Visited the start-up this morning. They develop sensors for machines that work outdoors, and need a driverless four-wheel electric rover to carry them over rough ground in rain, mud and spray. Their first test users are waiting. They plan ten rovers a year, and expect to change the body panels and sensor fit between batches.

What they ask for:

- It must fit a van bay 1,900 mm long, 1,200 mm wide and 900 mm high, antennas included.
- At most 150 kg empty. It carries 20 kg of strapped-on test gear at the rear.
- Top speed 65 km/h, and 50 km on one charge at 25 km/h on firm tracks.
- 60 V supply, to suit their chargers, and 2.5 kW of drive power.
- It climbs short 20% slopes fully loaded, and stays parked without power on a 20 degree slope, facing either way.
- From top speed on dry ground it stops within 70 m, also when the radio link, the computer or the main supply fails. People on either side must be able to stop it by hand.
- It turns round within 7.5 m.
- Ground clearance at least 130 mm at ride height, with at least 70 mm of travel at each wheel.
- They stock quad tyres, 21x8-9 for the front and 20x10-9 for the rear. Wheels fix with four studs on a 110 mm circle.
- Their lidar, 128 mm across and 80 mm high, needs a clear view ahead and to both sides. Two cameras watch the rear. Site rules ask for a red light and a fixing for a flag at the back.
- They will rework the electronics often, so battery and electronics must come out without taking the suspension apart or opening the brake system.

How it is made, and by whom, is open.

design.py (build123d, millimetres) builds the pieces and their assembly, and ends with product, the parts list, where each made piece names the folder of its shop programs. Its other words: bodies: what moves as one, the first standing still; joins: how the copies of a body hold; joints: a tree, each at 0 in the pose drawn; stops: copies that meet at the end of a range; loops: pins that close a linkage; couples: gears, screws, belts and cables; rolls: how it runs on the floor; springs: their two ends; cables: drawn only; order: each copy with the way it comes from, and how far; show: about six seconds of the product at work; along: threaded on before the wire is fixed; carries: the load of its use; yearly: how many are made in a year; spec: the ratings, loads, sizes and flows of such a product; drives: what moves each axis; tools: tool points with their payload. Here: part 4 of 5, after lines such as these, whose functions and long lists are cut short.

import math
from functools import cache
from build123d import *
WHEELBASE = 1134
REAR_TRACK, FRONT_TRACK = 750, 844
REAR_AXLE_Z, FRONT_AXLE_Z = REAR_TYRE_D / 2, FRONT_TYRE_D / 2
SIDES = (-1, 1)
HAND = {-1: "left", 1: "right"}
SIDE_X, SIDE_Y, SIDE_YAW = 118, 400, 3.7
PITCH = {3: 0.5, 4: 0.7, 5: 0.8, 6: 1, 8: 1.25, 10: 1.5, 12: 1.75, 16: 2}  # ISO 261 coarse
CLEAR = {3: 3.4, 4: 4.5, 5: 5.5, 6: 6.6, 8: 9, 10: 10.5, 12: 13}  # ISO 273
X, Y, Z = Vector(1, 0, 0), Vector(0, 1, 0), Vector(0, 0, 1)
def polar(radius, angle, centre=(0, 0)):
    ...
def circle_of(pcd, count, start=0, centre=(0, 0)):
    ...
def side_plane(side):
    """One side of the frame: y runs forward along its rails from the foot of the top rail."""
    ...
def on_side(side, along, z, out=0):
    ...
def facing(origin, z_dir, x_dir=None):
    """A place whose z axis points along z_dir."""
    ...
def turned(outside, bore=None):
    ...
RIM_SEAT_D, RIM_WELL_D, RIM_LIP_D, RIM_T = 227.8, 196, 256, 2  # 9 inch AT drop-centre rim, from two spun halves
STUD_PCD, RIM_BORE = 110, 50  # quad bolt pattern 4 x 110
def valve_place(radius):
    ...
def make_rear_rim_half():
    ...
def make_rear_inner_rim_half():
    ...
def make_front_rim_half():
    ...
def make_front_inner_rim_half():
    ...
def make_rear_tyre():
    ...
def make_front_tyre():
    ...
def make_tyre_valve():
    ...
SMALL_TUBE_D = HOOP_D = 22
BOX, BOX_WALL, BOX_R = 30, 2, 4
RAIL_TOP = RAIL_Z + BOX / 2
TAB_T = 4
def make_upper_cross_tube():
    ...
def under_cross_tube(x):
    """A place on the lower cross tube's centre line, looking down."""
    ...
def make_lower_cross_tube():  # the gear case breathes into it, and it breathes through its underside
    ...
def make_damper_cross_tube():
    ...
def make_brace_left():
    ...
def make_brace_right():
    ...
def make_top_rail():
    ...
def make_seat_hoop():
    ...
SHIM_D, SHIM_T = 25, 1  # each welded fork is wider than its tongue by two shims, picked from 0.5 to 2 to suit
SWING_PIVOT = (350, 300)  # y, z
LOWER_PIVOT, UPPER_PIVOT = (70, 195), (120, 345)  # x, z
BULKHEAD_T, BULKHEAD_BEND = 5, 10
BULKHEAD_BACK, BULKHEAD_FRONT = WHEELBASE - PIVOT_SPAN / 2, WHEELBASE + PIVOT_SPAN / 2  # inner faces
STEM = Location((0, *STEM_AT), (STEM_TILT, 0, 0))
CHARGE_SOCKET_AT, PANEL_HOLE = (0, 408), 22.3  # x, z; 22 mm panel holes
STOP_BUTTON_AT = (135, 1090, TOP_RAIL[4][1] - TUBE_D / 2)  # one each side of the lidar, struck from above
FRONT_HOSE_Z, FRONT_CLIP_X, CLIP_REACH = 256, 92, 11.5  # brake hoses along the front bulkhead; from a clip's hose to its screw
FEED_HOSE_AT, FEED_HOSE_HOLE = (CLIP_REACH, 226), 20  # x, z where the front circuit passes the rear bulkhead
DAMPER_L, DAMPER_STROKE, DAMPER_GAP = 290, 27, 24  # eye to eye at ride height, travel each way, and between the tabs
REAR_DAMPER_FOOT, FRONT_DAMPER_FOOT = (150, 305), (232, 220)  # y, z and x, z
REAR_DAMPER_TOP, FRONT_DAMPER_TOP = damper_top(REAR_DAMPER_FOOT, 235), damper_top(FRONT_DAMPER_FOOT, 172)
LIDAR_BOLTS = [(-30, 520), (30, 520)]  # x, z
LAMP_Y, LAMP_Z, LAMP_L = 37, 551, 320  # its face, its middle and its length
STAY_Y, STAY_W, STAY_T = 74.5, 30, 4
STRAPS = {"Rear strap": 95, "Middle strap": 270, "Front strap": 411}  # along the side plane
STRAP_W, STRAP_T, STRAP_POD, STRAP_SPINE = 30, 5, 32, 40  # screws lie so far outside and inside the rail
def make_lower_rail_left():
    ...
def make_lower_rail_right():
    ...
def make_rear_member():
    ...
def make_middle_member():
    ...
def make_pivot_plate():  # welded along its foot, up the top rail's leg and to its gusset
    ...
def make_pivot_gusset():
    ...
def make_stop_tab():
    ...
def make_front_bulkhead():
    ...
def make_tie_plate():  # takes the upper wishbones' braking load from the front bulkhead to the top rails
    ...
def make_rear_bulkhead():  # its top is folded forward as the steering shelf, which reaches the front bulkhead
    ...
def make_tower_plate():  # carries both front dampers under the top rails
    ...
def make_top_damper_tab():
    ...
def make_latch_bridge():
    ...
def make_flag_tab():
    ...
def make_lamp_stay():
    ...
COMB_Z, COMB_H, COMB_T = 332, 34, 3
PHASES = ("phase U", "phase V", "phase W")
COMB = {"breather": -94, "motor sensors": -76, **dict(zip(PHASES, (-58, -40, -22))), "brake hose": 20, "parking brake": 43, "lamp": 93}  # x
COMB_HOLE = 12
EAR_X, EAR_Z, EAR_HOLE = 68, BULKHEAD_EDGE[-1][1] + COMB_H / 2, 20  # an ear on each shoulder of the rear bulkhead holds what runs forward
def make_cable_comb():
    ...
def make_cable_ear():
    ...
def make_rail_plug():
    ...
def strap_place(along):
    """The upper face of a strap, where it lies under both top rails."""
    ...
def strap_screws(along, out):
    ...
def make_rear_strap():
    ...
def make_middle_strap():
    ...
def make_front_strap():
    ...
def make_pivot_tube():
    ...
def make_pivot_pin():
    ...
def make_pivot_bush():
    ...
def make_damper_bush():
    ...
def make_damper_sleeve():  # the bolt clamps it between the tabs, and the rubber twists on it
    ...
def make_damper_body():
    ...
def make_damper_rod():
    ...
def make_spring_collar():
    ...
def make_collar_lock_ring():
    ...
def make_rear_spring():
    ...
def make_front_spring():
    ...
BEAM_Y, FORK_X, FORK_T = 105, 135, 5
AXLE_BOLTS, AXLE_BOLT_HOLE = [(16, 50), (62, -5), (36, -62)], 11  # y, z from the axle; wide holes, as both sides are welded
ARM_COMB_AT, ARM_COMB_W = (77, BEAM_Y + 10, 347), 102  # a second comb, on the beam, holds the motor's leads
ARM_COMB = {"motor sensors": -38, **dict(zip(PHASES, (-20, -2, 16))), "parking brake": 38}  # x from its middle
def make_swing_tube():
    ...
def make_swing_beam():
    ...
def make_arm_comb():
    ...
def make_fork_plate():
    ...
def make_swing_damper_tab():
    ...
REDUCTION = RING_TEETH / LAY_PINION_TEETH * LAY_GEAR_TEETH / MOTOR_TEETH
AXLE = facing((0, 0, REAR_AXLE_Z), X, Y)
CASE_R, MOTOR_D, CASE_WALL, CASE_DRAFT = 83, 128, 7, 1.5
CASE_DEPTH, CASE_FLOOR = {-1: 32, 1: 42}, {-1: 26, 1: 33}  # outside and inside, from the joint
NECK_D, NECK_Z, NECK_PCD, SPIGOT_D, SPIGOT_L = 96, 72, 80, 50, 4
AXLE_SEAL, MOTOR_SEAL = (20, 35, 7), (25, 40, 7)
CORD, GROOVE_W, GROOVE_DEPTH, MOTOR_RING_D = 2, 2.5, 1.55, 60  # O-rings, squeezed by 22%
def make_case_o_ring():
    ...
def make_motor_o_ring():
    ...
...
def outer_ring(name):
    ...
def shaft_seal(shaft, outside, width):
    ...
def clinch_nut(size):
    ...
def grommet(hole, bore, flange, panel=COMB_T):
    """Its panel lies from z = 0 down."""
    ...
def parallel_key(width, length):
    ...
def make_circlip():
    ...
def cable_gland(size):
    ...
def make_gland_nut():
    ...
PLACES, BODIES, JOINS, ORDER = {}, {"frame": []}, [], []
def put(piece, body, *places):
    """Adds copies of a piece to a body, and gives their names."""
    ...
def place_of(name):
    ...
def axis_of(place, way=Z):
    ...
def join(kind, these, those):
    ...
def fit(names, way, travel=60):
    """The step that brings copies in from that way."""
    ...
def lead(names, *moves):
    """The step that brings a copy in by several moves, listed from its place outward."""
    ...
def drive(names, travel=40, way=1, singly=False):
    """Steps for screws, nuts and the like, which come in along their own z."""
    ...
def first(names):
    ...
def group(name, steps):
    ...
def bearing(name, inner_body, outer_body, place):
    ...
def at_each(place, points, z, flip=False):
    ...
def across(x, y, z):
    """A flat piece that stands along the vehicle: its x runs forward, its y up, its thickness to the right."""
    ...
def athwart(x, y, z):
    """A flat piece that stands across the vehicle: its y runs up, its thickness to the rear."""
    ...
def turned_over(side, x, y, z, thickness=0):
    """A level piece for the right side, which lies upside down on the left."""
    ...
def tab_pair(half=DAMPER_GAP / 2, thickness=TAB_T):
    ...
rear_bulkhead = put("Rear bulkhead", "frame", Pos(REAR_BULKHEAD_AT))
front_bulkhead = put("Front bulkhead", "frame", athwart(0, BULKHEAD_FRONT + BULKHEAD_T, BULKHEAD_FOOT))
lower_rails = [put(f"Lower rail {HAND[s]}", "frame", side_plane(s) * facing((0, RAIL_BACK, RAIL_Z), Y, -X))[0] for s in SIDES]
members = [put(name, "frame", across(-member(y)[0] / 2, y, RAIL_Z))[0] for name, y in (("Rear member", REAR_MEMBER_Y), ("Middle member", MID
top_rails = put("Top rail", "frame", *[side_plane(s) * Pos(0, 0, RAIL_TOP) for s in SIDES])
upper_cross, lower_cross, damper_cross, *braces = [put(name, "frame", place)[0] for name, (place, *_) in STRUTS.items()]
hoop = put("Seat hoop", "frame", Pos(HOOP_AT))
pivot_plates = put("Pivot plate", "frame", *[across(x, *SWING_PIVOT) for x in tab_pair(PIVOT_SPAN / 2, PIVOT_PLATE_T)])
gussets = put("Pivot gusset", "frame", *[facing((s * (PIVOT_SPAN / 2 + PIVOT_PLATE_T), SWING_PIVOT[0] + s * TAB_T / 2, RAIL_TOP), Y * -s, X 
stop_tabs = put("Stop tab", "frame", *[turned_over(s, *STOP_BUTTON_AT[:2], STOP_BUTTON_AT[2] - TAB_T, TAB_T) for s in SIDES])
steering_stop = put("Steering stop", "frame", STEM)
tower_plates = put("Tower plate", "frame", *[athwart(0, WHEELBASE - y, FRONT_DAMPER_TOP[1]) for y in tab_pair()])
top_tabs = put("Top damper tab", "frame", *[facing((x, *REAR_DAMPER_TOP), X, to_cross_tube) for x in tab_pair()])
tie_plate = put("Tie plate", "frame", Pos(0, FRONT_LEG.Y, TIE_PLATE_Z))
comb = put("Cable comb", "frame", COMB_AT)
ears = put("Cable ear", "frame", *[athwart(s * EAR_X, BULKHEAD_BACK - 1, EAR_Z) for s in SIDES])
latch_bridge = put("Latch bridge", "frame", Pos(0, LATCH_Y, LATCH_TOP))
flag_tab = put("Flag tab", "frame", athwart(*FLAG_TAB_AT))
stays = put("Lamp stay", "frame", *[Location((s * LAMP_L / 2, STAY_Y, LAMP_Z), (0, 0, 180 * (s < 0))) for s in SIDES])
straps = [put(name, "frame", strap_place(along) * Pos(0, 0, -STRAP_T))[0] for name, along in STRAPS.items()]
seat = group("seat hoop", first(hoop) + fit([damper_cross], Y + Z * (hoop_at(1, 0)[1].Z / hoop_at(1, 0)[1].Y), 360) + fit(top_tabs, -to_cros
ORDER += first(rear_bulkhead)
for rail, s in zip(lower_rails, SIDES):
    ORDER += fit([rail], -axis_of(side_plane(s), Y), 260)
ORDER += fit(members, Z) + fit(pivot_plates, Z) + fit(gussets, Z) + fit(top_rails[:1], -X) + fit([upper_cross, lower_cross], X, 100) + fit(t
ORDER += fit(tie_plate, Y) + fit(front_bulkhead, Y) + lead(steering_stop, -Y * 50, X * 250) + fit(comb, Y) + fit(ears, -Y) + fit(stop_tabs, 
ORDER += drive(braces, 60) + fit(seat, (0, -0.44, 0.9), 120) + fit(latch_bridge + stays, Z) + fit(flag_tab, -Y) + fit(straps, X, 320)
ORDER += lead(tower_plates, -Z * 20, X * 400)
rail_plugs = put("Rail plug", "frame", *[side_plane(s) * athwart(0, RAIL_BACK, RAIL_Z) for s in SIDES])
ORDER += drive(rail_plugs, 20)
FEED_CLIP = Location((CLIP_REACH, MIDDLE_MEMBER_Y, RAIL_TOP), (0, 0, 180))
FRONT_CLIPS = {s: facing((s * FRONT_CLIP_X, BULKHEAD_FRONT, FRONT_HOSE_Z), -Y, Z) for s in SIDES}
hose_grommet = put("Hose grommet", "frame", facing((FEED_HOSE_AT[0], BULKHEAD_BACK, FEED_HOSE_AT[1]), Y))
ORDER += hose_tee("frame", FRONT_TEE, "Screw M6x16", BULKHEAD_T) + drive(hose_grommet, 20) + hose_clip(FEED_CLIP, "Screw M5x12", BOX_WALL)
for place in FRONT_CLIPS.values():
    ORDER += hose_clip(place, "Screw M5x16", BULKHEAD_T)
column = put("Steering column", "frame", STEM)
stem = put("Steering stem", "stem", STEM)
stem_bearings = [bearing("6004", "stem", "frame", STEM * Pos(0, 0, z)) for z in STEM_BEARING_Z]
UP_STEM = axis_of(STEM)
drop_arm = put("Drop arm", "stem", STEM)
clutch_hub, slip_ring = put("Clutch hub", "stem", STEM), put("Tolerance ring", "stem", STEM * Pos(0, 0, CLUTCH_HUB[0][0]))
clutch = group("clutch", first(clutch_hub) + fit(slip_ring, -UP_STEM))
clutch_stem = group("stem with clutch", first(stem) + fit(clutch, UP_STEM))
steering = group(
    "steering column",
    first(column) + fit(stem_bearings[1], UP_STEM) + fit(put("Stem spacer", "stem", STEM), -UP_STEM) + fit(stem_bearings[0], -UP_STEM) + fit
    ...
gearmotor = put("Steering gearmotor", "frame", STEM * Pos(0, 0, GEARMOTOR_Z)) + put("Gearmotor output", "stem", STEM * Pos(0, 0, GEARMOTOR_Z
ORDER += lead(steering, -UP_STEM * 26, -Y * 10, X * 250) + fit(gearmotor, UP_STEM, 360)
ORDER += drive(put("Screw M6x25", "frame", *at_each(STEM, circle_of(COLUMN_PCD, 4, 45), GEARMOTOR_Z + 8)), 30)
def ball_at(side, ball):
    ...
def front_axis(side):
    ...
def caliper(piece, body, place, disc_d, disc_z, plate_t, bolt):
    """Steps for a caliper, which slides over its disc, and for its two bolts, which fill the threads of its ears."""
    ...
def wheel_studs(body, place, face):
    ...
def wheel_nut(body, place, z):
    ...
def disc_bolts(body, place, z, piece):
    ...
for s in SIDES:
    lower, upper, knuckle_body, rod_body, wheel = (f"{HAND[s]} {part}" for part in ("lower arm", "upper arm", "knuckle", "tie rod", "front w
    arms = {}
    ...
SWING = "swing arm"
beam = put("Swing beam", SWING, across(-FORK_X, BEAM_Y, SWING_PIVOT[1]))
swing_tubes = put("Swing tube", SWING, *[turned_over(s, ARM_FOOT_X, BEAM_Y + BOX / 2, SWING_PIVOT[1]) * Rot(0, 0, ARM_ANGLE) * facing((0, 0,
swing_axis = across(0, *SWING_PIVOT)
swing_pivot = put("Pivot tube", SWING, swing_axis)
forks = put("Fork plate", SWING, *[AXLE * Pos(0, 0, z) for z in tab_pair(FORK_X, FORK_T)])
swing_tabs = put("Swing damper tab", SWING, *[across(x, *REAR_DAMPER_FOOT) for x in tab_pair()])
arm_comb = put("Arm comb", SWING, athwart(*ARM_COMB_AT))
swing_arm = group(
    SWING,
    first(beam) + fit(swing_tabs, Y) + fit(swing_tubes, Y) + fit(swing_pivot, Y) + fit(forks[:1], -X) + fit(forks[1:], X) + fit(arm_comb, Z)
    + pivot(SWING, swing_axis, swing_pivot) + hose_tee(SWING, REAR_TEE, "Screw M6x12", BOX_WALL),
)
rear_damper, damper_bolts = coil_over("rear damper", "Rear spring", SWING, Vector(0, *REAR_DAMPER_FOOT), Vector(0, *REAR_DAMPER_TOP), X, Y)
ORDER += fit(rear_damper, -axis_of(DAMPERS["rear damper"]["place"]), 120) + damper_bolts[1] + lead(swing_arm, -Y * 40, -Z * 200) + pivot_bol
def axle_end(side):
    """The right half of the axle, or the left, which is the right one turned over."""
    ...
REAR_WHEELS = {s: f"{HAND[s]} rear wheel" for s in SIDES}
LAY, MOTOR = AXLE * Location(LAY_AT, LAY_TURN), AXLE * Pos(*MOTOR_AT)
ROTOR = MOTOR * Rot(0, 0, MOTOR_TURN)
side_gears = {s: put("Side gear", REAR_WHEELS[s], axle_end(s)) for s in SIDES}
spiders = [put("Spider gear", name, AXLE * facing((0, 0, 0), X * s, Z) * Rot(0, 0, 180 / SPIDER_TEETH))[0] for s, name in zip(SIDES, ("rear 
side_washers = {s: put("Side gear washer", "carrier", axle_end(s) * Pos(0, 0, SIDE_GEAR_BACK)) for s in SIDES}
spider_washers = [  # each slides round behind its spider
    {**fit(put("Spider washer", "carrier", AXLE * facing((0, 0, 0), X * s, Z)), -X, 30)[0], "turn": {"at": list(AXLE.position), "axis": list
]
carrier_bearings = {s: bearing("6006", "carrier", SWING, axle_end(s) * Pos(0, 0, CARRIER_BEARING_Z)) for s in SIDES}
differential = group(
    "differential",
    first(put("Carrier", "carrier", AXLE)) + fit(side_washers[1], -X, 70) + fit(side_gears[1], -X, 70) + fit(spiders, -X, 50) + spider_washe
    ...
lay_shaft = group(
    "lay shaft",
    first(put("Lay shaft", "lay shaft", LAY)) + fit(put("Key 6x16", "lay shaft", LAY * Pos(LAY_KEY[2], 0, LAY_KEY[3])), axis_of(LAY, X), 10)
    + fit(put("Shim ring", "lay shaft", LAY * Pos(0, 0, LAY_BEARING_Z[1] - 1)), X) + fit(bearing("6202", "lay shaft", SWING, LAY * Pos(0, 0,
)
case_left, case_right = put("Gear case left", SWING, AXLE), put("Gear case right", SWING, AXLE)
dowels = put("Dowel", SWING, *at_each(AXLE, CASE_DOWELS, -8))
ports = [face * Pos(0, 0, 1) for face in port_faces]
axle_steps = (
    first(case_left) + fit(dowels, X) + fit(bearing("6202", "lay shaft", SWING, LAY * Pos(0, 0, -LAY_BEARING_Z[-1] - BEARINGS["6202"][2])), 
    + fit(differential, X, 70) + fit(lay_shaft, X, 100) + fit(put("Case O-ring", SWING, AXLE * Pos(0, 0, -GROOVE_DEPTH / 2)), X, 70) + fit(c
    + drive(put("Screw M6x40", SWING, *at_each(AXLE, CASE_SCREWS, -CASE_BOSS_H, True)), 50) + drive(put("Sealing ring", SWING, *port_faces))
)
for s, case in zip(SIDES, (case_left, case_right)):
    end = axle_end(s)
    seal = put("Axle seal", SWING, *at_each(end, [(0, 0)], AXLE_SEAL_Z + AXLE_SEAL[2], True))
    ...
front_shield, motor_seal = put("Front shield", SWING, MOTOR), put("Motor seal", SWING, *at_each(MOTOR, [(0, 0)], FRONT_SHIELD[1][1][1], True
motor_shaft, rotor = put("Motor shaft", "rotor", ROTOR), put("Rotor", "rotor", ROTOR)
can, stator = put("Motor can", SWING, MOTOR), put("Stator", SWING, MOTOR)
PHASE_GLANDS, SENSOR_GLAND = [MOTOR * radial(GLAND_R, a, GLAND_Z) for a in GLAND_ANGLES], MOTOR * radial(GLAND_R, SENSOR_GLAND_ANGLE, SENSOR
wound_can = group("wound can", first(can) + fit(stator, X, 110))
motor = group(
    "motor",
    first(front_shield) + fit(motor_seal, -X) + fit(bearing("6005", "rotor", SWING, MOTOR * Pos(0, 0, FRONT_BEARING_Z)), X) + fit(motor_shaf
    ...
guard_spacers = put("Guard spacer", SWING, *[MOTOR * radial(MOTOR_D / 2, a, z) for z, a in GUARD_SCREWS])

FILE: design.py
axle_steps += (
    fit(put("Motor O-ring", SWING, MOTOR * Pos(0, 0, CASE_DEPTH[1] - GROOVE_DEPTH / 2)), X, 180) + fit(motor, X, 220) + drive(put("Screw M5x110", SWING, *at_each(MOTOR, TIE_SCREWS, MOTOR_END - TIE_HEAD[1])), 115)
    + fit(put("Parking brake", SWING, MOTOR * Pos(0, 0, MOTOR_END)) + put("Brake rotor", "rotor", ROTOR * Pos(0, 0, MOTOR_END)), X, 70)
    + drive(put("Screw M6x50", SWING, *at_each(MOTOR, circle_of(BRAKE_PCD, 3, BRAKE_START), MOTOR_END + BRAKE_L - 9)), 60)
    + drive(guard_spacers) + fit(put("Motor guard", SWING, MOTOR), axis_of(AXLE, Vector(*polar(1, sum(GUARD_ARC) / 2))))
    + drive(put("Screw M5x30", SWING, *[MOTOR * radial(GUARD_R + GUARD_T, a, z) for z, a in GUARD_SCREWS]))
)
for s in SIDES:
    end, wheel, out = axle_end(s), REAR_WHEELS[s], X * s
    brake = end * Rot(0, 0, s * REAR_CALIPER_ANGLE)
    disc_hub = group(f"{HAND[s]} rear disc", first(put("Disc carrier", wheel, end)) + fit(put("Rear disc", wheel, end * Pos(0, 0, REAR_DISC_Z)), -out) + disc_bolts(wheel, end, REAR_DISC_Z, "Bolt M6x16"))
    axle_steps += (
        fit(put("Half shaft", wheel, end), out, 220) + fit(bearing("6006 2RS", wheel, SWING, end * Pos(0, 0, WHEEL_BEARING_Z)), out, 220)
        + fit(put("Caliper plate", SWING, brake * Pos(0, 0, CUP_END)), out, 210) + drive(put("Bolt M6x16", SWING, *at_each(brake, circle_of(NECK_PCD, 4, 45), CUP_END + CALIPER_PLATE_T)))
        + fit(disc_hub, out, 210) + caliper("Rear caliper", SWING, brake, REAR_DISC_D, REAR_DISC_Z, CALIPER_PLATE_T, "Bolt M8x16") + fit(put("Hub spacer", wheel, end), out, 180)
        + fit(group(f"{HAND[s]} rear hub", first(put("Rear hub", wheel, end)) + wheel_studs(wheel, end, REAR_HUB_FACE)), out, 80)
        + wheel_nut(wheel, end, REAR_HUB_END)
    )
ORDER += fit(group("rear axle", axle_steps), -Y, 160)
for s in SIDES:
    inward, outward = AXLE * Pos(0, 0, s * FORK_X), AXLE * Pos(0, 0, s * (FORK_X + 2 * FORK_T + SHIM_T))
    for y, z in AXLE_BOLTS:
        ORDER += fit(put("Shim washer", SWING, AXLE * Pos(y, z, tab_pair(FORK_X + FORK_T, SHIM_T)[s > 0])), (0, y, z), 40)
    ORDER += drive(put("Bolt M10x25", SWING, *at_each(outward, AXLE_BOLTS, 0, s < 0)), 26, singly=True) + drive(put("Lock nut M10", SWING, *at_each(inward, AXLE_BOLTS, 0, s > 0)), 17, singly=True)

# ---------------------------------------------------------------- Battery and electronics, built on their tray
TRAY, CONTROL = Pos(0, 0, TRAY_TOP), DECK_AT * CONTROL_BOX_AT
tray, deck = put("Tray", "frame", Pos(0, BATTERY_Y, RAIL_TOP)), put("Deck", "frame", DECK_AT)
tray_nuts = put("Clinch nut M6", "frame", *at_each(TRAY, tray_bolts(), 0)) + put("Clinch nut M5", "frame", *at_each(TRAY, pod_feet(), 0))
floor_studs = put("Clinch stud", "frame", *at_each(TRAY, tray_studs(), -TRAY_T))
deck_studs = put("Clinch stud", "frame", *[p for place, *_, studs in UNITS.values() for p in at_each(DECK_AT * place, studs, -DECK_T)], *at_each(CONTROL, CONTROL_STUDS, -DECK_T))
top_pad = put("Battery top pad", "frame", DECK_AT * Pos(0, 0, DECK_H - TOP_PAD[0]))
side_pads = put("Battery side pad", "frame", *[DECK_AT * facing((s * DECK_HALF, 0, 78), X * -s, Y) for s in SIDES])
join("press", tray, tray_nuts + floor_studs)  # clinched: the sheet flows into their undercut
join("press", deck, deck_studs)
join("glue", deck, top_pad + side_pads)
BOARD_PLACE, BOX_GLANDS = CONTROL * Pos(0, 0, BOARD_Z), [CONTROL * box_gland(which) for which in BOARD_PLUGS]
ISOLATOR = side_plane(-1) * facing((-ISOLATOR_OUT, *ISOLATOR_AT), -X, Y)
BRAKE = facing(BRAKE_AT, Y, Z)
actuator = put("Brake actuator", "frame", BRAKE) + put("Actuator rod", "brake rod", BRAKE)
master = put("Master cylinder", "frame", BRAKE) + put("Master piston", "brake rod", BRAKE)
tray_steps = (
    first(tray) + drive(tray_nuts) + drive(floor_studs, 20, -1) + fit(put("Battery", "frame", DECK_AT), Z)
    + fit(group("deck", first(deck) + drive(deck_studs, 20, -1) + fit(top_pad, -Z, 160) + fit(side_pads, -Z, 160)), Z, 160)
    + fit(put("Brake bracket", "frame", Pos(*BRAKE_AT)), Z, 120)
    + drive(put("Lock nut M4", "frame", *at_each(DECK_AT, DECK_STUDS, DECK_T), *at_each(TRAY, BRACKET_STUDS, BRAKE_BRACKET_T)), 12)
)
for name, (place, *_, studs) in UNITS.items():
    tray_steps += drive(put(name, "frame", DECK_AT * place), 15) + drive(put("Lock nut M4", "frame", *at_each(DECK_AT * place, studs, UNIT_FLANGE)), 12)
control_box = group(
    "control box",
    first(put("Control box", "frame", CONTROL)) + drive(put("Gland nut", "frame", *[at_each(gland, [(0, 0)], -CONTROL_WALL, True)[0] for gland in BOX_GLANDS]), 12) + drive(put("Small gland", "frame", *BOX_GLANDS), 20)
    + fit(put("Control board", "frame", BOARD_PLACE), Z) + drive(put("Screw M3x6", "frame", *at_each(BOARD_PLACE, BOARD_HOLES, BOARD[2])), 50)
    + fit(put("Control box lid", "frame", CONTROL * Pos(0, 0, CONTROL_BOX[2])), Z) + drive(put("Screw M4x12", "frame", *at_each(CONTROL, LID_SCREWS, CONTROL_BOX[2] + CONTROL_LID_T))),
)
tray_steps += fit(control_box, Z) + fit(put("Isolator bracket", "frame", ISOLATOR_FOOT), Z, 160)
tray_steps += drive(put("Lock nut M4", "frame", *at_each(CONTROL, CONTROL_STUDS, UNIT_FLANGE), *at_each(ISOLATOR_FOOT, ISOLATOR_STUDS, ISOLATOR_BRACKET_T)), 12)
tray_steps += lead(put("Isolator", "frame", ISOLATOR), axis_of(ISOLATOR) * -26.5, Z * 100) + drive(put("Panel nut", "frame", ISOLATOR))

tray_steps += lead(actuator, -Y * 12, X * 60) + fit(master, Y, 30) + drive(put("Screw M6x25", "frame", *at_each(BRAKE, [(s * BRAKE_BOLTS / 2, 0) for s in SIDES], -ACTUATOR_FLANGE_T, True)), 28)
tray_steps += drive(put("Pressure sensor", "frame", BRAKE * PRESSURE_PORT))
ORDER += fit(group("tray", tray_steps), X, 420) + drive(put("Screw M6x12", "frame", *at_each(Pos(), tray_bolts(), RAIL_TOP - BOX_WALL, True)), 50)
for holder, body, seats, hole in [(comb[0], "frame", COMB.values(), COMB_HOLE), (arm_comb[0], SWING, ARM_COMB.values(), COMB_HOLE), *((ear, "frame", [0], EAR_HOLE) for ear in ears)]:
    lining = put(f"Grommet {hole}", body, *at_each(place_of(holder), [(x, 0) for x in seats], COMB_T))
    join("snap", [holder], lining)
    ORDER += fit(lining, Z, 32)

# ---------------------------------------------------------------- Stop buttons, charging socket, lidar, light bar
STOP = {s: Pos(s * STOP_BUTTON_AT[0], *STOP_BUTTON_AT[1:]) for s in SIDES}
CHARGE = facing((CHARGE_SOCKET_AT[0], BULKHEAD_FRONT + BULKHEAD_T, CHARGE_SOCKET_AT[1]), Y, X)
ORDER += drive(put("Stop button", "frame", *STOP.values()), 55) + drive(put("Panel nut", "frame", *[at_each(place, [(0, 0)], -TAB_T, True)[0] for place in STOP.values()]), 50)
ORDER += drive(put("Charge socket", "frame", CHARGE), 55) + lead(put("Panel nut", "frame", *at_each(CHARGE, [(0, 0)], -BULKHEAD_T, True)), -Y * 46, X * 200)
LIDAR = Pos(0, LIDAR_Y, LIDAR_Z)
lidar = group("lidar", first(put("Lidar bracket", "frame", LIDAR)) + fit(put("Lidar", "frame", LIDAR), Z) + drive(put("Screw M5x12", "frame", *at_each(LIDAR, circle_of(LIDAR_PCD, 4, 45), -LIDAR_BRACKET_T, True))))
ORDER += fit(lidar, Z, 220) + drive(put("Bolt M6x16", "frame", *[facing((x, LIDAR_BRACKET_Y + LIDAR_BRACKET_T, z), Y) for x, z in LIDAR_BOLTS]))
ORDER += lead(put("Lock nut M6", "frame", *[facing((x, LIDAR_BRACKET_Y - TAB_T, z), -Y) for x, z in LIDAR_BOLTS]), -Y * 12, -Z * 37.5, Y * 130)
LAMP = athwart(0, LAMP_Y, LAMP_Z)
lamp, lens = put("Light bar", "frame", LAMP), put("Light lens", "frame", LAMP)
join("glue", lamp, lens)
ORDER += fit(lamp + lens, -Y, 80) + drive(put("Screw M3x6", "frame", *at_each(LAMP, BEZEL_SCREWS, 0)))
ORDER += drive(put("Screw M6x16", "frame", *[facing((s * (LAMP_L / 2 + STAY_T), STAY_Y, LAMP_Z), X * s) for s in SIDES]))


# ---------------------------------------------------------------- Shell
def shell_screws(piece, seats, travel=30):
    return drive(put("Washer M5", "frame", *seats), travel) + drive(put(piece, "frame", *[seat * Pos(0, 0, 1) for seat in seats]), travel)


def strap_seats(out, rise):
    return [p for along in STRAPS.values() for p in at_each(strap_place(along), strap_screws(along, out), rise)]


spine_panels = [put(name, "frame", Pos())[0] for name in SPINE_PANELS]
join("glue", spine_panels[1:2], spine_panels[2:])
steps = first(spine_panels[1:2]) + fit(spine_panels[2:], -axis_of(spine_pegs()[0]))
for name, (y, z, _) in ANTENNAS.items():
    steps += drive(put("Thin nut M6", "frame", *at_each(Pos(0, y, z), [(0, 0)], -ANTENNA_PAD, True))) + drive(put(name, "frame", Pos(0, y, z)))
ORDER += lead(spine_panels[:1], axis_of(strap_place(STRAPS["Rear strap"])) * 36, Z * 280) + fit(group("spine", steps), Z) + shell_screws("Screw M5x20", strap_seats(-STRAP_SPINE, SPINE_SEAT))
for s in SIDES:
    plane = side_plane(s)
    out, ahead = axis_of(plane, X * s), axis_of(plane, Y)
    rear_low, front_low, rear_high, middle_high, front_high = [put(f"Pod {name} {HAND[s]}", "frame", plane) for name in POD_SECTIONS]
    wedge_place = plane * turned_over(s, POD_OUT, *CAMERA_AT)
    wedge, camera = put("Camera wedge", "frame", wedge_place), put("Camera", "frame", wedge_place * athwart(CAMERA_OUT, CAMERA_DEPTH, 0))
    join("glue", rear_low + middle_high, rear_high + front_low)
    join("glue", front_high, middle_high + front_low)
    inserts = put("Insert M3", "frame", *[wedge_place * facing((0, y, 0), -X) for y in WEDGE_SCREWS])
    join("press", wedge, inserts)  # set with heat
    camera_screw = put("Screw M3x12", "frame", wedge_place * facing((CAMERA_SCREW[1], CAMERA_SCREW[0], 0), -X))
    eye = group(f"{HAND[s]} camera", first(wedge) + drive(inserts) + fit(camera, -ahead) + drive(camera_screw))
    upper_row = group(f"{HAND[s]} upper row", first(rear_high) + fit(middle_high, ahead) + fit(front_high, ahead))
    steps = first(rear_low) + fit(front_low, ahead) + fit(upper_row, Z) + fit(eye, out)
    steps += drive(put("Screw M3x8", "frame", *[wedge_place * facing((-SHELL_WALL, y, 0), -X) for y in WEDGE_SCREWS]))
    ORDER += fit(group(f"{HAND[s]} pod", steps), X * s, 130)
ORDER += shell_screws("Screw M5x12", strap_seats(STRAP_POD, SHELL_SEAT)) + shell_screws("Screw M5x12", at_each(Pos(), pod_feet(), RAIL_TOP - SHELL_SEAT, True), 60)

# ---------------------------------------------------------------- Wheels
for s in SIDES:
    for end, body, axis, track in (("Rear", REAR_WHEELS[s], axle_end(s), REAR_TRACK), ("Front", f"{HAND[s]} front wheel", front_axis(s), FRONT_TRACK)):
        middle, out = axis * Pos(0, 0, track / 2), X * s
        cover = put(f"{end} tyre", body, across(*middle.position))
        outer_half, inner_half = put(f"{end} rim half", body, middle), put(f"{end} inner rim half", body, middle * Rot(0, 180, 0))
        valve = put("Tyre valve", body, middle * valve_place(RIM_WELL_D / 2 - RIM_T))
        join("weld", outer_half, inner_half)  # an airtight seam all round the well
        join("snap", outer_half, valve)
        join("press", cover, outer_half + inner_half)
        steps = first(inner_half) + fit(outer_half, out) + drive(valve, 30, -1) + fit(cover, out, 260)  # each bead drops into the well, and is levered over the flange
        ORDER += fit(group(body, steps), out, 200) + drive(put("Lock nut M10", body, *at_each(middle, circle_of(STUD_PCD, 4), RIM_T)))


# ================================================================ Cables and hoses
CABLES = []
RED, DARK, BRAID = "red rubber", "black rubber", "#8c8878 rubber"


def port(place, out=0, body="frame"):
    """Where a cable ends, and the way it leaves."""
    return body, (place * Pos(0, 0, out)).position, axis_of(place)


def socket(name, which):
    return port(DECK_AT * UNITS[name][0] * socket_place(name, which), SOCKET_L)


def from_board(which, out=40):
    """A lead that rises from its plug, and its first corner, so far outside the box."""
    return (port(BOARD_PLACE * Pos(*BOARD_PLUGS[which]), BOARD[2]), CONTROL_GLAND_Z - BOARD_Z - BOARD[2]), tuple((CONTROL * box_gland(which) * Pos(0, 0, out)).position)


def cable(diameter, finish, start, *way):
    """A cable that leaves each end straight for so far, (end, length), and rounds the corners between: (x, y, z), or (x, y, z, body)."""
    (first_body, a, a_out), (last_body, b, b_out) = start[0], way[-1][0]
    points = [a, a + a_out * start[1], *(Vector(*p[:3]) for p in way[:-1]), b + b_out * way[-1][1], b]
    bodies = [first_body, *(p[3] if p[3:] else "frame" for p in way[:-1]), last_body]
    legs = [q - p for p, q in zip(points, points[1:])]
    through, last = [(first_body, a, a_out)], a
    for body, p, before, after in zip(bodies, points[1:], legs, legs[1:]):
        run = 3.8 * diameter * math.tan(math.radians(before.get_angle(after)) / 2)
        for spot, leg in ((p - before.normalized() * max(run, 4), before), (p + after.normalized() * max(run, 4), after)):
            if (spot - last).dot(leg.normalized()) > 3 and (spot - b).length > 3:
                through.append((body, last := spot, leg.normalized()))
    through.append((last_body, b, -b_out))
    CABLES.append({"d": diameter, "finish": finish, "through": [[body, [round(v, 2) for v in p], [round(v, 4) for v in d]] for body, p, d in through]})


def union(place, disc_d, disc_z, body):
    """The hose union of a caliper."""
    return port(at_each(place, [(disc_d / 2 - CALIPER_IN, 0)], disc_z + DISC_T / 2 - CALIPER_OFFSET, True)[0], 25, body)


def through_comb(name, before, behind=15):
    """Two corners of a cable, before and behind its grommet, where a tie holds it; the tie isn't drawn."""
    return [(COMB[name], SIDE_Y + y, COMB_Z) for y in (before, -behind)]


def along_arm(name):
    """A motor lead's way from the frame's comb: a slack bow over the pivot, and then through the arm's comb."""
    x, y, z = ARM_COMB_AT[0] + ARM_COMB[name], *ARM_COMB_AT[1:]
    return [(x, 240, 366, SWING), (x, y + 40, z, SWING), (x, y - 20, z, SWING)]


def through_ear(side, across=0, up=0):
    return [(side * EAR_X + across, BULKHEAD_BACK + y, EAR_Z + up) for y in (-30, 20)]


def through_clip(place, before, behind):
    return [tuple((place * Pos(0, y, CLIP_LOOP_D / 2)).position) for y in (before, behind)]


def tee_port(place, way, body="frame", along=0):
    return port(place * facing((way.X * TEE[0] / 2 + along, way.Y * TEE[1] / 2, TEE[2] / 2), way), 0, body)


plus, minus, charging = (port(DECK_AT * facing((x, BATTERY[1] / 2, POLE_Z), Y), POLE_L) for x in POLES)
switch_in, switch_out = (port(ISOLATOR * facing((x, -18.4, -18), -Y)) for x in (12, -12))

# 60 V, 16 mm2
cable(POWER_D, RED, (plus, 32), (-149, 864, 405), (socket("Fuse holder", "plus in"), 35))
cable(POWER_D, DARK, (minus, 60), (-130, 892, 428), (socket("Fuse holder", "minus in"), 58))
cable(POWER_D, DARK, (socket("Fuse holder", "minus out"), 48), (socket("Motor controller", "minus"), 33))
cable(POWER_D, RED, (socket("Fuse holder", "plus out"), 54), (-204, 715, 424), (switch_in, 38))
cable(POWER_D, RED, (switch_out, 42), (socket("Contactor", "in"), 79))
cable(POWER_D, RED, (socket("Contactor", "out"), 68), (socket("Motor controller", "plus"), 32))
for k, (phase, gland, straight) in enumerate(zip(PHASES, PHASE_GLANDS, (60, 48, 42))):
    cable(POWER_D, RED, (socket("Motor controller", phase), 123 - 9 * k), *through_comb(phase, 27 + 9 * k), *along_arm(phase), (port(gland, -8, SWING), straight))
cable(SENSORS_D, DARK, (socket("Motor controller", "motor sensors"), 109), *through_comb("motor sensors", 48), *along_arm("motor sensors"), (port(SENSOR_GLAND, -8, SWING), 42))
cable(LEAD_D, RED, (socket("Fuse holder", "precharge"), 16), (-184, 690, 404), (socket("Motor controller", "precharge"), 19))
cable(SUPPLY_D, DARK, (charging, 50), *through_ear(1, 3, -2), (66, 1150, 410), (port(CHARGE * Rot(180, 0, 0), 30), 28))
# Converters and their loads
cable(SUPPLY_D, RED, (port(ISOLATOR * facing((22, 0, -28), X)), 30), (-192, 690, 345), (socket("Fuse holder", "branch in"), 24))
cable(SUPPLY_D, DARK, (socket("Fuse holder", "branch out"), 44), (128, 850, 309), (128, 850, 412), (socket("Converter 12 V", "input"), 25))
cable(SUPPLY_D, DARK, (socket("Converter 12 V", "first"), 27), (socket("Converter 24 V", "input"), 27))
cable(SUPPLY_D, DARK, (socket("Converter 12 V", "second"), 50), (socket("Computer", "supply"), 24))
cable(SUPPLY_D, DARK, (socket("Converter 24 V", "output"), 100), (socket("Buffer", "input"), 24))
cable(SUPPLY_D, DARK, (socket("Buffer", "driver"), 24), (socket("Actuator driver", "supply"), 54))
cable(LEAD_D, DARK, *from_board("supply", 50), (socket("Buffer", "board"), 16))
# The control board's outputs, the stop loop and the CAN bus
cable(LEAD_D, DARK, *from_board("contactor", 38), (socket("Contactor", "coil"), 91))
cable(
    LEAD_D, DARK, *from_board("parking brake", 49), (-59, 481, 409), (134, 481, 409), (134, 448, 362), (43, 450, 362), *through_comb("parking brake", 18), *along_arm("parking brake"),
    (port(MOTOR * radial(MOTOR_D / 2, BRAKE_LEAD_ANGLE, MOTOR_END + BRAKE_L / 2), 0, SWING), 40),
)
cable(
    LEAD_D, DARK, *from_board("lamp"), (-37, 490, 409), (152, 490, 409), (152, 436, 322), *through_comb("lamp", 24, 22), (88, 262, 575),
    (port(LAMP * facing((88, 3, -LAMP_DEPTH), -Z)), 40),
)
cable(LEAD_D, RED, *from_board("stop", 38), (-15, 668, 480), (socket("Radio stop", "board"), 43))
for s, rise, x in zip(SIDES, (70, 60), (-60, 90)):
    cable(LEAD_D, RED, (socket("Radio stop", f"{HAND[s]} button"), rise), (x, 870, 490), *through_ear(s, 0, 4), (port(STOP[s] * Rot(180, 0, 0), 47), 60))
cable(LEAD_D, DARK, *from_board("controller", 42), (socket("Motor controller", "CAN"), 55))
cable(LEAD_D, DARK, from_board("computer")[0], (socket("Computer", "CAN"), 6))
cable(LEAD_D, DARK, *from_board("driver", 50), (socket("Actuator driver", "CAN"), 20))
# Steering and brake actuator
cable(SUPPLY_D, DARK, (socket("Actuator driver", "steering"), 46), (52, 860, 480), (port(STEM * radial(29, -90, GEARMOTOR_Z + GEARMOTOR_L - 26)), 60))
cable(LEAD_D, DARK, (socket("Actuator driver", "encoder"), 42), (68, 860, 475), *through_ear(1, -4, -2), (58, 1172, 380), (port(STEM * radial(33, 90, STEM_BEARING_Z[0] - 5)), 22))
cable(LEAD_D, DARK, (socket("Actuator driver", "brake"), 20), (170, 632, 450), (170, 545, 400), (port(BRAKE * radial(18, 0, -105)), 40))
cable(LEAD_D, DARK, (socket("Actuator driver", "pressure"), 20), (170, 670, 453), (port(BRAKE * PRESSURE_PORT, 36), 60))
# Sensors and antennas
cable(SUPPLY_D, DARK, (socket("Computer", "lidar"), 50), (port(LIDAR * radial(LIDAR_D / 2, -90, 11)), 36))
for s in SIDES:
    behind_camera = side_plane(s) * facing((s * (POD_OUT + CAMERA_OUT), CAMERA_AT[0] + CAMERA_DEPTH, CAMERA_AT[1]), Y)
    cable(THIN_D, DARK, (socket("Computer", f"camera {HAND[s]}"), 30), tuple(on_side(s, CAMERA_AT[0] + CAMERA_CABLE[0], CAMERA_AT[1], 60)), (port(behind_camera), CAMERA_CABLE[0] - CAMERA_DEPTH))
for name, (y, z, _) in ANTENNAS.items():
    cable(THIN_D, DARK, (socket("Computer", name), 24), (port(facing((0, y, z), -Z), ANTENNA_PAD + 7), 40))
# Brake hoses, and the hose that lifts the gear case's breather clear of spray
cable(
    HOSE_D, BRAID, (port(BRAKE, MASTER_L), 48), (CLIP_REACH, 838, 270), *through_clip(FEED_CLIP, 13, -20), *[(FEED_HOSE_AT[0], BULKHEAD_BACK + y, FEED_HOSE_AT[1]) for y in (-24, 20)],
    (tee_port(FRONT_TEE, -Y, along=CLIP_REACH), 24),
)
cable(
    HOSE_D, BRAID, (port(BRAKE * radial(13, -90, REAR_PORT_Z)), 27), (130, 445, 286), (20, 440, 278), *through_comb("brake hose", 30), (30, 300, 326, SWING), (62, 190, 326, SWING),
    (tee_port(REAR_TEE, Y, SWING, 9), 8),
)
for s in SIDES:
    cable(
        HOSE_D, BRAID, (tee_port(REAR_TEE, X * s, SWING), 24), (s * 110, 62, 331, SWING),
        (union(axle_end(s) * Rot(0, 0, s * REAR_CALIPER_ANGLE), REAR_DISC_D, REAR_DISC_Z, SWING), 30),
    )
    cable(  # ahead of both wishbones, with a bow for the steering's lock
        HOSE_D, BRAID, (tee_port(FRONT_TEE, X * s), 20), *through_clip(FRONT_CLIPS[s], s * 20, s * -22), (s * 200, 1232, 335),
        (union(front_axis(s), FRONT_DISC_D, FRONT_DISC_Z, f"{HAND[s]} knuckle"), 40),
    )
cable(
    HOSE_D, BRAID, (port(ports[0], 22, SWING), 36), (-14, 70, 400, SWING), (-20, 105, 352, SWING), (-60, 165, 340, SWING), (-90, 300, 342, SWING), through_comb("breather", 0)[1],
    (port(under_cross_tube(COMB["breather"]), SMALL_TUBE_D / 2 - 5), 69),  # pushed 5 into the tube
)


def copies(piece, shape):
    return [place * shape for place in PLACES[piece]]


if __name__ == "__main__":
    assembly = Compound(children=[
        *copies("Lower rail left", make_lower_rail_left()),  # Lower rail left
        *copies("Lower rail right", make_lower_rail_right()),  # Lower rail right
        *copies("Rear member", make_rear_member()),  # Rear member
        *copies("Middle member", make_middle_member()),  # Middle member
        *copies("Top rail", make_top_rail()),  # Top rail
        *copies("Upper cross tube", make_upper_cross_tube()),  # Upper cross tube
        *copies("Lower cross tube", make_lower_cross_tube()),  # Lower cross tube
        *copies("Damper cross tube", make_damper_cross_tube()),  # Damper cross tube
        *copies("Brace left", make_brace_left()),  # Brace left
        *copies("Brace right", make_brace_right()),  # Brace right
        *copies("Seat hoop", make_seat_hoop()),  # Seat hoop
        *copies("Swing beam", make_swing_beam()),  # Swing beam
        *copies("Swing tube", make_swing_tube()),  # Swing tube
        *copies("Lower wishbone", make_lower_wishbone()),  # Lower wishbone
        *copies("Upper wishbone", make_upper_wishbone()),  # Upper wishbone
        *copies("Rear bulkhead", make_rear_bulkhead()),  # Rear bulkhead
        *copies("Front bulkhead", make_front_bulkhead()),  # Front bulkhead
        *copies("Lower ball plate", make_lower_ball_plate()),  # Lower ball plate
        *copies("Upper ball plate", make_upper_ball_plate()),  # Upper ball plate
        *copies("Tie plate", make_tie_plate()),  # Tie plate
        *copies("Cable comb", make_cable_comb()),  # Cable comb
        *copies("Cable ear", make_cable_ear()),  # Cable ear
        *copies("Pivot plate", make_pivot_plate()),  # Pivot plate
        *copies("Pivot gusset", make_pivot_gusset()),  # Pivot gusset
        *copies("Stop tab", make_stop_tab()),  # Stop tab
        *copies("Steering stop", make_steering_stop()),  # Steering stop
        *copies("Tower plate", make_tower_plate()),  # Tower plate
        *copies("Top damper tab", make_top_damper_tab()),  # Top damper tab
        *copies("Latch bridge", make_latch_bridge()),  # Latch bridge
        *copies("Flag tab", make_flag_tab()),  # Flag tab
        *copies("Lamp stay", make_lamp_stay()),  # Lamp stay
        *copies("Rear strap", make_rear_strap()),  # Rear strap
        *copies("Middle strap", make_middle_strap()),  # Middle strap
        *copies("Front strap", make_front_strap()),  # Front strap
        *copies("Pivot tube", make_pivot_tube()),  # Pivot tube
        *copies("Fork plate", make_fork_plate()),  # Fork plate
        *copies("Arm comb", make_arm_comb()),  # Arm comb
        *copies("Swing damper tab", make_swing_damper_tab()),  # Swing damper tab
        *copies("Arm damper tab", make_arm_damper_tab()),  # Arm damper tab
        *copies("Knuckle left", make_knuckle_left()),  # Knuckle left
        *copies("Knuckle right", make_knuckle_right()),  # Knuckle right
        *copies("Steering arm", make_steering_arm()),  # Steering arm
        *copies("Axle tube", make_axle_tube()),  # Axle tube
        *copies("Axle plate", make_axle_plate()),  # Axle plate
        *copies("Caliper plate", make_caliper_plate()),  # Caliper plate
        *copies("Spindle", make_spindle()),  # Spindle
        *copies("Tube flange", make_tube_flange()),  # Tube flange
        *copies("Bearing cup", make_bearing_cup()),  # Bearing cup
        *copies("Pivot pin", make_pivot_pin()),  # Pivot pin
        *copies("Tie rod", make_tie_rod()),  # Tie rod
        *copies("Rear spring", make_rear_spring()),  # Rear spring
        *copies("Front spring", make_front_spring()),  # Front spring
        *copies("Gear case left", make_gear_case_left()),  # Gear case left
        *copies("Gear case right", make_gear_case_right()),  # Gear case right
        *copies("Carrier", make_carrier()),  # Carrier
        *copies("Carrier cap", make_carrier_cap()),  # Carrier cap
        *copies("Disc carrier", make_disc_carrier()),  # Disc carrier
        *copies("Rear hub", make_rear_hub()),  # Rear hub
        *copies("Hub spacer", make_hub_spacer()),  # Hub spacer
        *copies("Ring gear", make_ring_gear()),  # Ring gear
        *copies("Lay shaft", make_lay_shaft()),  # Lay shaft
        *copies("Lay gear", make_lay_gear()),  # Lay gear
        *copies("Motor shaft", make_motor_shaft()),  # Motor shaft
        *copies("Cross pin", make_cross_pin()),  # Cross pin
        *copies("Half shaft", make_half_shaft()),  # Half shaft
        *copies("Steering stem", make_steering_stem()),  # Steering stem
        *copies("Clutch hub", make_clutch_hub()),  # Clutch hub
        *copies("Seal collar", make_seal_collar()),  # Seal collar
        *copies("Rear disc", make_rear_disc()),  # Rear disc

        *copies("Front disc", make_front_disc()),  # Front disc
        *copies("Front shield", make_front_shield()),  # Front shield
        *copies("Motor can", make_motor_can()),  # Motor can
        *copies("Steering column", make_steering_column()),  # Steering column
        *copies("Rear shield", make_rear_shield()),  # Rear shield
        *copies("Front hub", make_front_hub()),  # Front hub
        *copies("Motor guard", make_motor_guard()),  # Motor guard
        *copies("Bearing spacer", make_bearing_spacer()),  # Bearing spacer
        *copies("Stem spacer", make_stem_spacer()),  # Stem spacer
        *copies("Drop arm", make_drop_arm()),  # Drop arm
        *copies("Brake bracket", make_brake_bracket()),  # Brake bracket
        *copies("Rear rim half", make_rear_rim_half()),  # Rear rim half
        *copies("Rear inner rim half", make_rear_inner_rim_half()),  # Rear inner rim half
        *copies("Front rim half", make_front_rim_half()),  # Front rim half
        *copies("Front inner rim half", make_front_inner_rim_half()),  # Front inner rim half
        *copies("Tray", make_tray()),  # Tray
        *copies("Deck", make_deck()),  # Deck
        *copies("Lidar bracket", make_lidar_bracket()),  # Lidar bracket
        *copies("Isolator bracket", make_isolator_bracket()),  # Isolator bracket
        *copies("Battery top pad", make_battery_top_pad()),  # Battery top pad
        *copies("Battery side pad", make_battery_side_pad()),  # Battery side pad
        *copies("Control board", make_control_board()),  # Control board
        *copies("Pod rear lower left", make_pod_rear_lower_left()),  # Pod rear lower left
        *copies("Pod front lower left", make_pod_front_lower_left()),  # Pod front lower left
        *copies("Pod rear upper left", make_pod_rear_upper_left()),  # Pod rear upper left
        *copies("Pod middle upper left", make_pod_middle_upper_left()),  # Pod middle upper left
        *copies("Pod front upper left", make_pod_front_upper_left()),  # Pod front upper left
        *copies("Pod rear lower right", make_pod_rear_lower_right()),  # Pod rear lower right
        *copies("Pod front lower right", make_pod_front_lower_right()),  # Pod front lower right
        *copies("Pod rear upper right", make_pod_rear_upper_right()),  # Pod rear upper right
        *copies("Pod middle upper right", make_pod_middle_upper_right()),  # Pod middle upper right
        *copies("Pod front upper right", make_pod_front_upper_right()),  # Pod front upper right
        *copies("Rear spine", make_rear_spine()),  # Rear spine
        *copies("Middle spine", make_middle_spine()),  # Middle spine
        *copies("Front spine", make_front_spine()),  # Front spine
        *copies("Camera wedge", make_camera_wedge()),  # Camera wedge
        *copies("Rear tyre", make_rear_tyre()),  # Rear tyre
        *copies("Front tyre", make_front_tyre()),  # Front tyre
        *copies("Tyre valve", make_tyre_valve()),  # Tyre valve
        *copies("Pivot bush", make_pivot_bush()),  # Pivot bush
        *copies("Damper body", make_damper_body()),  # Damper body
        *copies("Damper rod", make_damper_rod()),  # Damper rod
        *copies("Damper bush", make_damper_bush()),  # Damper bush
        *copies("Damper sleeve", make_damper_sleeve()),  # Damper sleeve
        *copies("Spring collar", make_spring_collar()),  # Spring collar
        *copies("Collar lock ring", make_collar_lock_ring()),  # Collar lock ring
        *copies("Ball joint housing", make_ball_housing()),  # Ball joint housing
        *copies("Ball joint stud", make_ball_stud()),  # Ball joint stud
        *copies("Inner rod end", make_tie_rod_end()),  # Inner rod end
        *copies("Inner rod stud", make_ball_stud()),  # Inner rod stud
        *copies("Outer rod end", make_tie_rod_end()),  # Outer rod end
        *copies("Outer rod stud", make_ball_stud()),  # Outer rod stud
        *copies("Left-hand nut M10", thin_nut(10)),  # Left-hand nut M10
        *copies("Caliper", make_caliper()),  # Caliper
        *copies("Rear caliper", make_rear_caliper()),  # Rear caliper
        *copies("Side gear", make_side_gear()),  # Side gear
        *copies("Spider gear", make_spider_gear()),  # Spider gear
        *copies("Side gear washer", ring(SIDE_GEAR_HUB + 0.2, SIDE_WASHER_D, SIDE_WASHER_T)),  # Side gear washer
        *copies("Spider washer", make_spider_washer()),  # Spider washer
        *copies("Breather", make_breather()),  # Breather
        *copies("Stator", make_stator()),  # Stator
        *copies("Rotor", make_rotor()),  # Rotor
        *copies("Parking brake", make_parking_brake()),  # Parking brake
        *copies("Brake rotor", make_brake_rotor()),  # Brake rotor
        *copies("Axle seal", shaft_seal(*AXLE_SEAL)),  # Axle seal
        *copies("Motor seal", shaft_seal(*MOTOR_SEAL)),  # Motor seal
        *copies("Hub seal", shaft_seal(*HUB_SEAL)),  # Hub seal
        *copies("Steering gearmotor", make_steering_gearmotor()),  # Steering gearmotor
        *copies("Gearmotor output", make_gearmotor_output()),  # Gearmotor output
        *copies("Tolerance ring", make_tolerance_ring()),  # Tolerance ring
        *copies("Encoder ring", make_encoder_ring()),  # Encoder ring
        *copies("Encoder reader", make_encoder_reader()),  # Encoder reader
        *copies("Brake actuator", make_brake_actuator()),  # Brake actuator
        *copies("Actuator rod", make_actuator_rod()),  # Actuator rod
        *copies("Master cylinder", make_master_cylinder()),  # Master cylinder
        *copies("Master piston", make_master_piston()),  # Master piston
        *copies("Hose tee", make_hose_tee()),  # Hose tee
        *copies("Hose clip", make_hose_clip()),  # Hose clip
        *copies("Pressure sensor", make_pressure_sensor()),  # Pressure sensor
        *copies("Battery", make_battery()),  # Battery
        *copies("Motor controller", make_motor_controller()),  # Motor controller
        *copies("Contactor", make_contactor()),  # Contactor
        *copies("Fuse holder", make_fuse_holder()),  # Fuse holder
        *copies("Converter 24 V", make_converter("Converter 24 V")),  # Converter 24 V
        *copies("Converter 12 V", make_converter("Converter 12 V")),  # Converter 12 V
        *copies("Computer", make_computer()),  # Computer
        *copies("Actuator driver", make_actuator_driver()),  # Actuator driver
        *copies("Radio stop", make_radio_stop()),  # Radio stop
        *copies("Buffer", make_buffer()),  # Buffer
        *copies("Control box", make_control_box()),  # Control box
        *copies("Control box lid", make_control_box_lid()),  # Control box lid
        *copies("Stop button", make_stop_button()),  # Stop button
        *copies("Isolator", make_isolator()),  # Isolator
        *copies("Charge socket", make_charge_socket()),  # Charge socket
        *copies("Panel nut", make_panel_nut()),  # Panel nut
        *copies("Lidar", make_lidar()),  # Lidar
        *copies("Light bar", make_light_bar()),  # Light bar
        *copies("Light lens", make_light_lens()),  # Light lens
        *copies("Camera", make_camera()),  # Camera
        *copies("Rear antenna", make_rear_antenna()),  # Rear antenna
        *copies("Front antenna", make_front_antenna()),  # Front antenna
        *copies("Key 6x16", parallel_key(*LAY_KEY[:2])),  # Key 6x16
        *copies("Key 5x16", parallel_key(*BRAKE_KEY[:2])),  # Key 5x16
        *copies("Circlip", make_circlip()),  # Circlip
        *copies("Shim ring", ring(15.1, 21, 1)),  # Shim ring
        *copies("Shim washer", ring(CLEAR[10], SHIM_D, SHIM_T)),  # Shim washer
        *copies("Guard spacer", ring(5.3, 10, 16)),  # Guard spacer
        *copies("Washer M16", ring(*HUB_WASHER)),  # Washer M16
        *copies("Bearing 6003 inner", inner_ring("6003")),  # Bearing 6003 inner
        *copies("Bearing 6003 outer", outer_ring("6003")),  # Bearing 6003 outer
        *copies("Bearing 6004 inner", inner_ring("6004")),  # Bearing 6004 inner
        *copies("Bearing 6004 outer", outer_ring("6004")),  # Bearing 6004 outer
        *copies("Bearing 6005 inner", inner_ring("6005")),  # Bearing 6005 inner
        *copies("Bearing 6005 outer", outer_ring("6005")),  # Bearing 6005 outer
        *copies("Bearing 6202 inner", inner_ring("6202")),  # Bearing 6202 inner
        *copies("Bearing 6202 outer", outer_ring("6202")),  # Bearing 6202 outer
        *copies("Bearing 6006 inner", inner_ring("6006")),  # Bearing 6006 inner
        *copies("Bearing 6006 outer", outer_ring("6006")),  # Bearing 6006 outer
        *copies("Bearing 6006 2RS inner", inner_ring("6006")),  # Bearing 6006 2RS inner
        *copies("Bearing 6006 2RS outer", outer_ring("6006")),  # Bearing 6006 2RS outer
        *copies("Case O-ring", make_case_o_ring()),  # Case O-ring
        *copies("Motor O-ring", make_motor_o_ring()),  # Motor O-ring
        *copies("Sealing ring", ring(8.2, 12, 1)),  # Sealing ring
        *copies("Grommet 12", grommet(12, 8, 16)),  # Grommet 12
        *copies("Grommet 20", grommet(20, 15, 25)),  # Grommet 20
        *copies("Hose grommet", grommet(FEED_HOSE_HOLE, HOSE_D, FEED_HOSE_HOLE + 2, BULKHEAD_T)),  # Hose grommet
        *copies("Rail plug", make_rail_plug()),  # Rail plug
        *copies("Bolt M6x16", hex_bolt(6, 16)),  # Bolt M6x16
        *copies("Bolt M6x20", hex_bolt(6, 20)),  # Bolt M6x20
        *copies("Bolt M8x16", hex_bolt(8, 16)),  # Bolt M8x16
        *copies("Bolt M8x20", hex_bolt(8, 20)),  # Bolt M8x20
        *copies("Bolt M8x45", hex_bolt(8, 45)),  # Bolt M8x45
        *copies("Bolt M10x25", hex_bolt(10, 25)),  # Bolt M10x25
        *copies("Bolt M10x30", hex_bolt(10, 30)),  # Bolt M10x30
        *copies("Bolt M10x45", hex_bolt(10, 45)),  # Bolt M10x45
        *copies("Screw M3x6", cap_screw(3, 6)),  # Screw M3x6
        *copies("Screw M3x8", cap_screw(3, 8)),  # Screw M3x8
        *copies("Screw M3x12", cap_screw(3, 12)),  # Screw M3x12
        *copies("Screw M3x16", cap_screw(3, 16)),  # Screw M3x16
        *copies("Screw M4x12", cap_screw(4, 12)),  # Screw M4x12
        *copies("Screw M5x12", cap_screw(5, 12)),  # Screw M5x12
        *copies("Screw M5x16", cap_screw(5, 16)),  # Screw M5x16
        *copies("Screw M5x20", cap_screw(5, 20)),  # Screw M5x20
        *copies("Screw M5x30", cap_screw(5, 30)),  # Screw M5x30
        *copies("Screw M5x100", cap_screw(5, 100)),  # Screw M5x100
        *copies("Screw M5x110", cap_screw(5, 110)),  # Screw M5x110
        *copies("Screw M6x12", cap_screw(6, 12)),  # Screw M6x12
        *copies("Screw M6x16", cap_screw(6, 16)),  # Screw M6x16
        *copies("Screw M6x25", cap_screw(6, 25)),  # Screw M6x25
        *copies("Screw M6x40", cap_screw(6, 40)),  # Screw M6x40
        *copies("Screw M6x50", cap_screw(6, 50)),  # Screw M6x50
        *copies("Drain plug", hex_bolt(8, 12)),  # Drain plug
        *copies("Lock nut M4", lock_nut(4)),  # Lock nut M4
        *copies("Lock nut M5", lock_nut(5)),  # Lock nut M5
        *copies("Lock nut M6", lock_nut(6)),  # Lock nut M6
        *copies("Lock nut M8", lock_nut(8)),  # Lock nut M8
        *copies("Lock nut M10", lock_nut(10)),  # Lock nut M10
        *copies("Lock nut M12", lock_nut(12)),  # Lock nut M12
        *copies("Lock nut M16", lock_nut(16)),  # Lock nut M16
        *copies("Thin nut M6", thin_nut(6)),  # Thin nut M6
        *copies("Thin nut M10", thin_nut(10)),  # Thin nut M10
        *copies("Washer M5", ring(5.3, 10, 1)),  # Washer M5
        *copies("Washer M12", ring(13, 24, 2.5)),  # Washer M12
        *copies("Clinch nut M5", clinch_nut(5)),  # Clinch nut M5
        *copies("Clinch nut M6", clinch_nut(6)),  # Clinch nut M6
        *copies("Clinch stud", turned([0, (STUD_D, 15)])),  # Clinch stud
        *copies("Insert M3", turned([-INSERT[2], (INSERT[1], 0)], [-INSERT[2], (INSERT[0], 0)])),  # Insert M3
        *copies("Dowel", turned([0, (6, 16)])),  # Dowel
        *copies("Cable gland", cable_gland(16)),  # Cable gland
        *copies("Small gland", cable_gland(12)),  # Small gland
        *copies("Gland nut", make_gland_nut()),  # Gland nut
    ])


# ================================================================ The product
BLACK, SHELL = "black paint", "#e4e4e0 paint"
TOP_SPEED = 6000 / REDUCTION * 6  # degrees a second at the wheels: 65 km/h


def made(name, material, finish):
    return {"folder": name.lower().replace(" ", "_"), "material": material, "finish": finish}


def unit_part(what, material, finish, grams, threads=()):
    return {"bought": what, "material": material, "finish": finish, "grams": grams, **({"threads": threads} if threads else {})}


def thread(male, size, start, end, pitch=None):
    return {"male": male, "d": size, "pitch": pitch or PITCH[size], "from": list(start), "to": list(end)}


def joint(name, kind, on, moves, at, axis, **more):
    return {"name": name, "type": kind, "on": on, "moves": moves, "at": list(at), "axis": list(Vector(axis).normalized()), **more}


def arm_range(pivot_at, foot, top):
    """How far an arm swings until its damper reaches either end of its stroke; positive is down."""
    a, b = math.dist(pivot_at, foot), math.dist(pivot_at, top)
    short, ride, long = (math.degrees(math.acos((a * a + b * b - (DAMPER_L + k * DAMPER_STROKE) ** 2) / (2 * a * b))) for k in (-1, 0, 1))
    return [round(short - ride, 2), round(long - ride, 2)]


def swung(point, pivot_at, down):
    """A point of an arm, in the arm's plane, when the arm has swung down by that angle."""
    return Vector(*pivot_at) + (Vector(*point) - Vector(*pivot_at)).rotate(Axis.Z, -down)


def upper_arm_swing(down):
    """How far the upper wishbone follows the lower one."""
    lower, upper, pivot_at = LOWER_BALL[::2], UPPER_BALL[::2], Vector(*UPPER_PIVOT)
    gap, arm = swung(lower, LOWER_PIVOT, down) - pivot_at, Vector(*upper) - pivot_at
    rise = math.acos((arm.length**2 + gap.length**2 - math.dist(lower, upper) ** 2) / (2 * arm.length * gap.length))
    return round(math.degrees(math.atan2(arm.Y, arm.X) - math.atan2(gap.Y, gap.X) - rise), 2)


STUD_THREAD = [thread(True, 10, Z * (BALL_SEAT + KNUCKLE_T - 1), Z * (BALL_SEAT + BALL_STUD_L))]
ROD_END_THREAD = [thread(False, 10, X * TIE_END_L, X * (TIE_END_L - TIE_END_THREAD))]  # left-handed in the inner end and its nut
WHIP_THREAD = [thread(True, 6, Z * -2, Z * (-ANTENNA_PAD - 7))]
CALIPER_THREADS = [thread(False, 8, (x, y, -CALIPER_OFFSET), (x, y, 10 - CALIPER_OFFSET)) for x, y in caliper_ears(0)]
MASTER_THREADS = [thread(False, 6, (s * BRAKE_BOLTS / 2, 0, BRAKE_BRACKET_T), (s * BRAKE_BOLTS / 2, 0, BRAKE_BRACKET_T + MASTER_FLANGE_T)) for s in SIDES]
MASTER_THREADS += [thread(False, 10, PRESSURE_PORT.position, PRESSURE_PORT.position - X * 10, 1)]
BOX_THREADS = [thread(False, 3, (x, y, BOARD_Z), (x, y, BOARD_Z - BOARD_THREAD)) for x, y in BOARD_HOLES]
BOX_THREADS += [thread(False, 4, (x, y, CONTROL_BOX[2]), (x, y, CONTROL_BOX[2] - LID_THREAD)) for x, y in LID_SCREWS]
LAMP_THREADS = [thread(False, 6, (s * LAMP_L / 2, 0, LAMP_Y - STAY_Y), (s * (LAMP_L / 2 - LAMP_THREAD), 0, LAMP_Y - STAY_Y)) for s in SIDES]
LAMP_THREADS += [thread(False, 3, (x, y, 0), (x, y, -8)) for x, y in BEZEL_SCREWS]
SWING_RANGE, ARM_RANGE = arm_range(SWING_PIVOT, REAR_DAMPER_FOOT, REAR_DAMPER_TOP), arm_range(LOWER_PIVOT, FRONT_DAMPER_FOOT, FRONT_DAMPER_TOP)

STEER_LOCKS = (-30.5, 22)  # of the right wheel: as the inner wheel, and as the outer
JOINTS = [
    joint("swing", "hinge", "frame", SWING, swing_axis.position, X, range=SWING_RANGE, holds_by="load"),
    joint("drive", "hinge", SWING, "carrier", AXLE.position, -X),
    joint("lay shaft", "hinge", SWING, "lay shaft", LAY.position, -X),
    joint("rotor", "hinge", SWING, "rotor", (MOTOR * Pos(0, 0, STACK_Z[0])).position, -X),
    *[joint(REAR_WHEELS[s], "hinge", "carrier", REAR_WHEELS[s], AXLE.position + X * s * 26, -X) for s in SIDES],
    *[joint(name, "hinge", "carrier", name, AXLE.position + Y * s * 24, Y * s) for s, name in zip(SIDES, ("rear spider", "front spider"))],
    joint("steer", "hinge", "frame", "stem", (STEM * Pos(0, 0, STEM_BEARING_Z[1])).position, UP_STEM, range=[-STEER_RANGE, STEER_RANGE]),
    joint("brake", "slide", "frame", "brake rod", BRAKE_AT, Y, range=[0, BRAKE_STROKE]),
]
STOPS = [{"joint": "steer", "at": s * STEER_RANGE, "between": drop_arm + steering_stop} for s in SIDES]
LOOPS, SPRINGS = [], []
for s in SIDES:
    side = HAND[s]
    inner, outer = tie_rod_ends(s)
    JOINTS += [
        joint(f"{side} lower arm", "hinge", "frame", f"{side} lower arm", (s * LOWER_PIVOT[0], WHEELBASE, LOWER_PIVOT[1]), Y * s, range=ARM_RANGE, holds_by="load"),
        joint(f"{side} upper arm", "hinge", "frame", f"{side} upper arm", (s * UPPER_PIVOT[0], WHEELBASE, UPPER_PIVOT[1]), Y * s, range=[upper_arm_swing(a) for a in ARM_RANGE]),
        joint(f"{side} kingpin", "ball", f"{side} lower arm", f"{side} knuckle", ball_at(s, LOWER_BALL), ball_at(s, UPPER_BALL) - ball_at(s, LOWER_BALL), range={"turn": sorted(s * a for a in STEER_LOCKS)}),
        joint(f"{side} tie rod", "ball", f"{side} knuckle", f"{side} tie rod", outer, outer - inner, range={"turn": [-12, 12]}),
        joint(f"{side} front wheel", "hinge", f"{side} knuckle", f"{side} front wheel", (s * FRONT_HUB_FACE, WHEELBASE, FRONT_AXLE_Z), -X),
    ]
    LOOPS += [
        {"between": [f"{side} knuckle", f"{side} upper arm"], "type": "ball", "at": list(ball_at(s, UPPER_BALL)), "axis": list(Z)},
        {"between": [f"{side} tie rod", "stem"], "type": "ball", "at": list(inner), "axis": list(UP_STEM)},
    ]
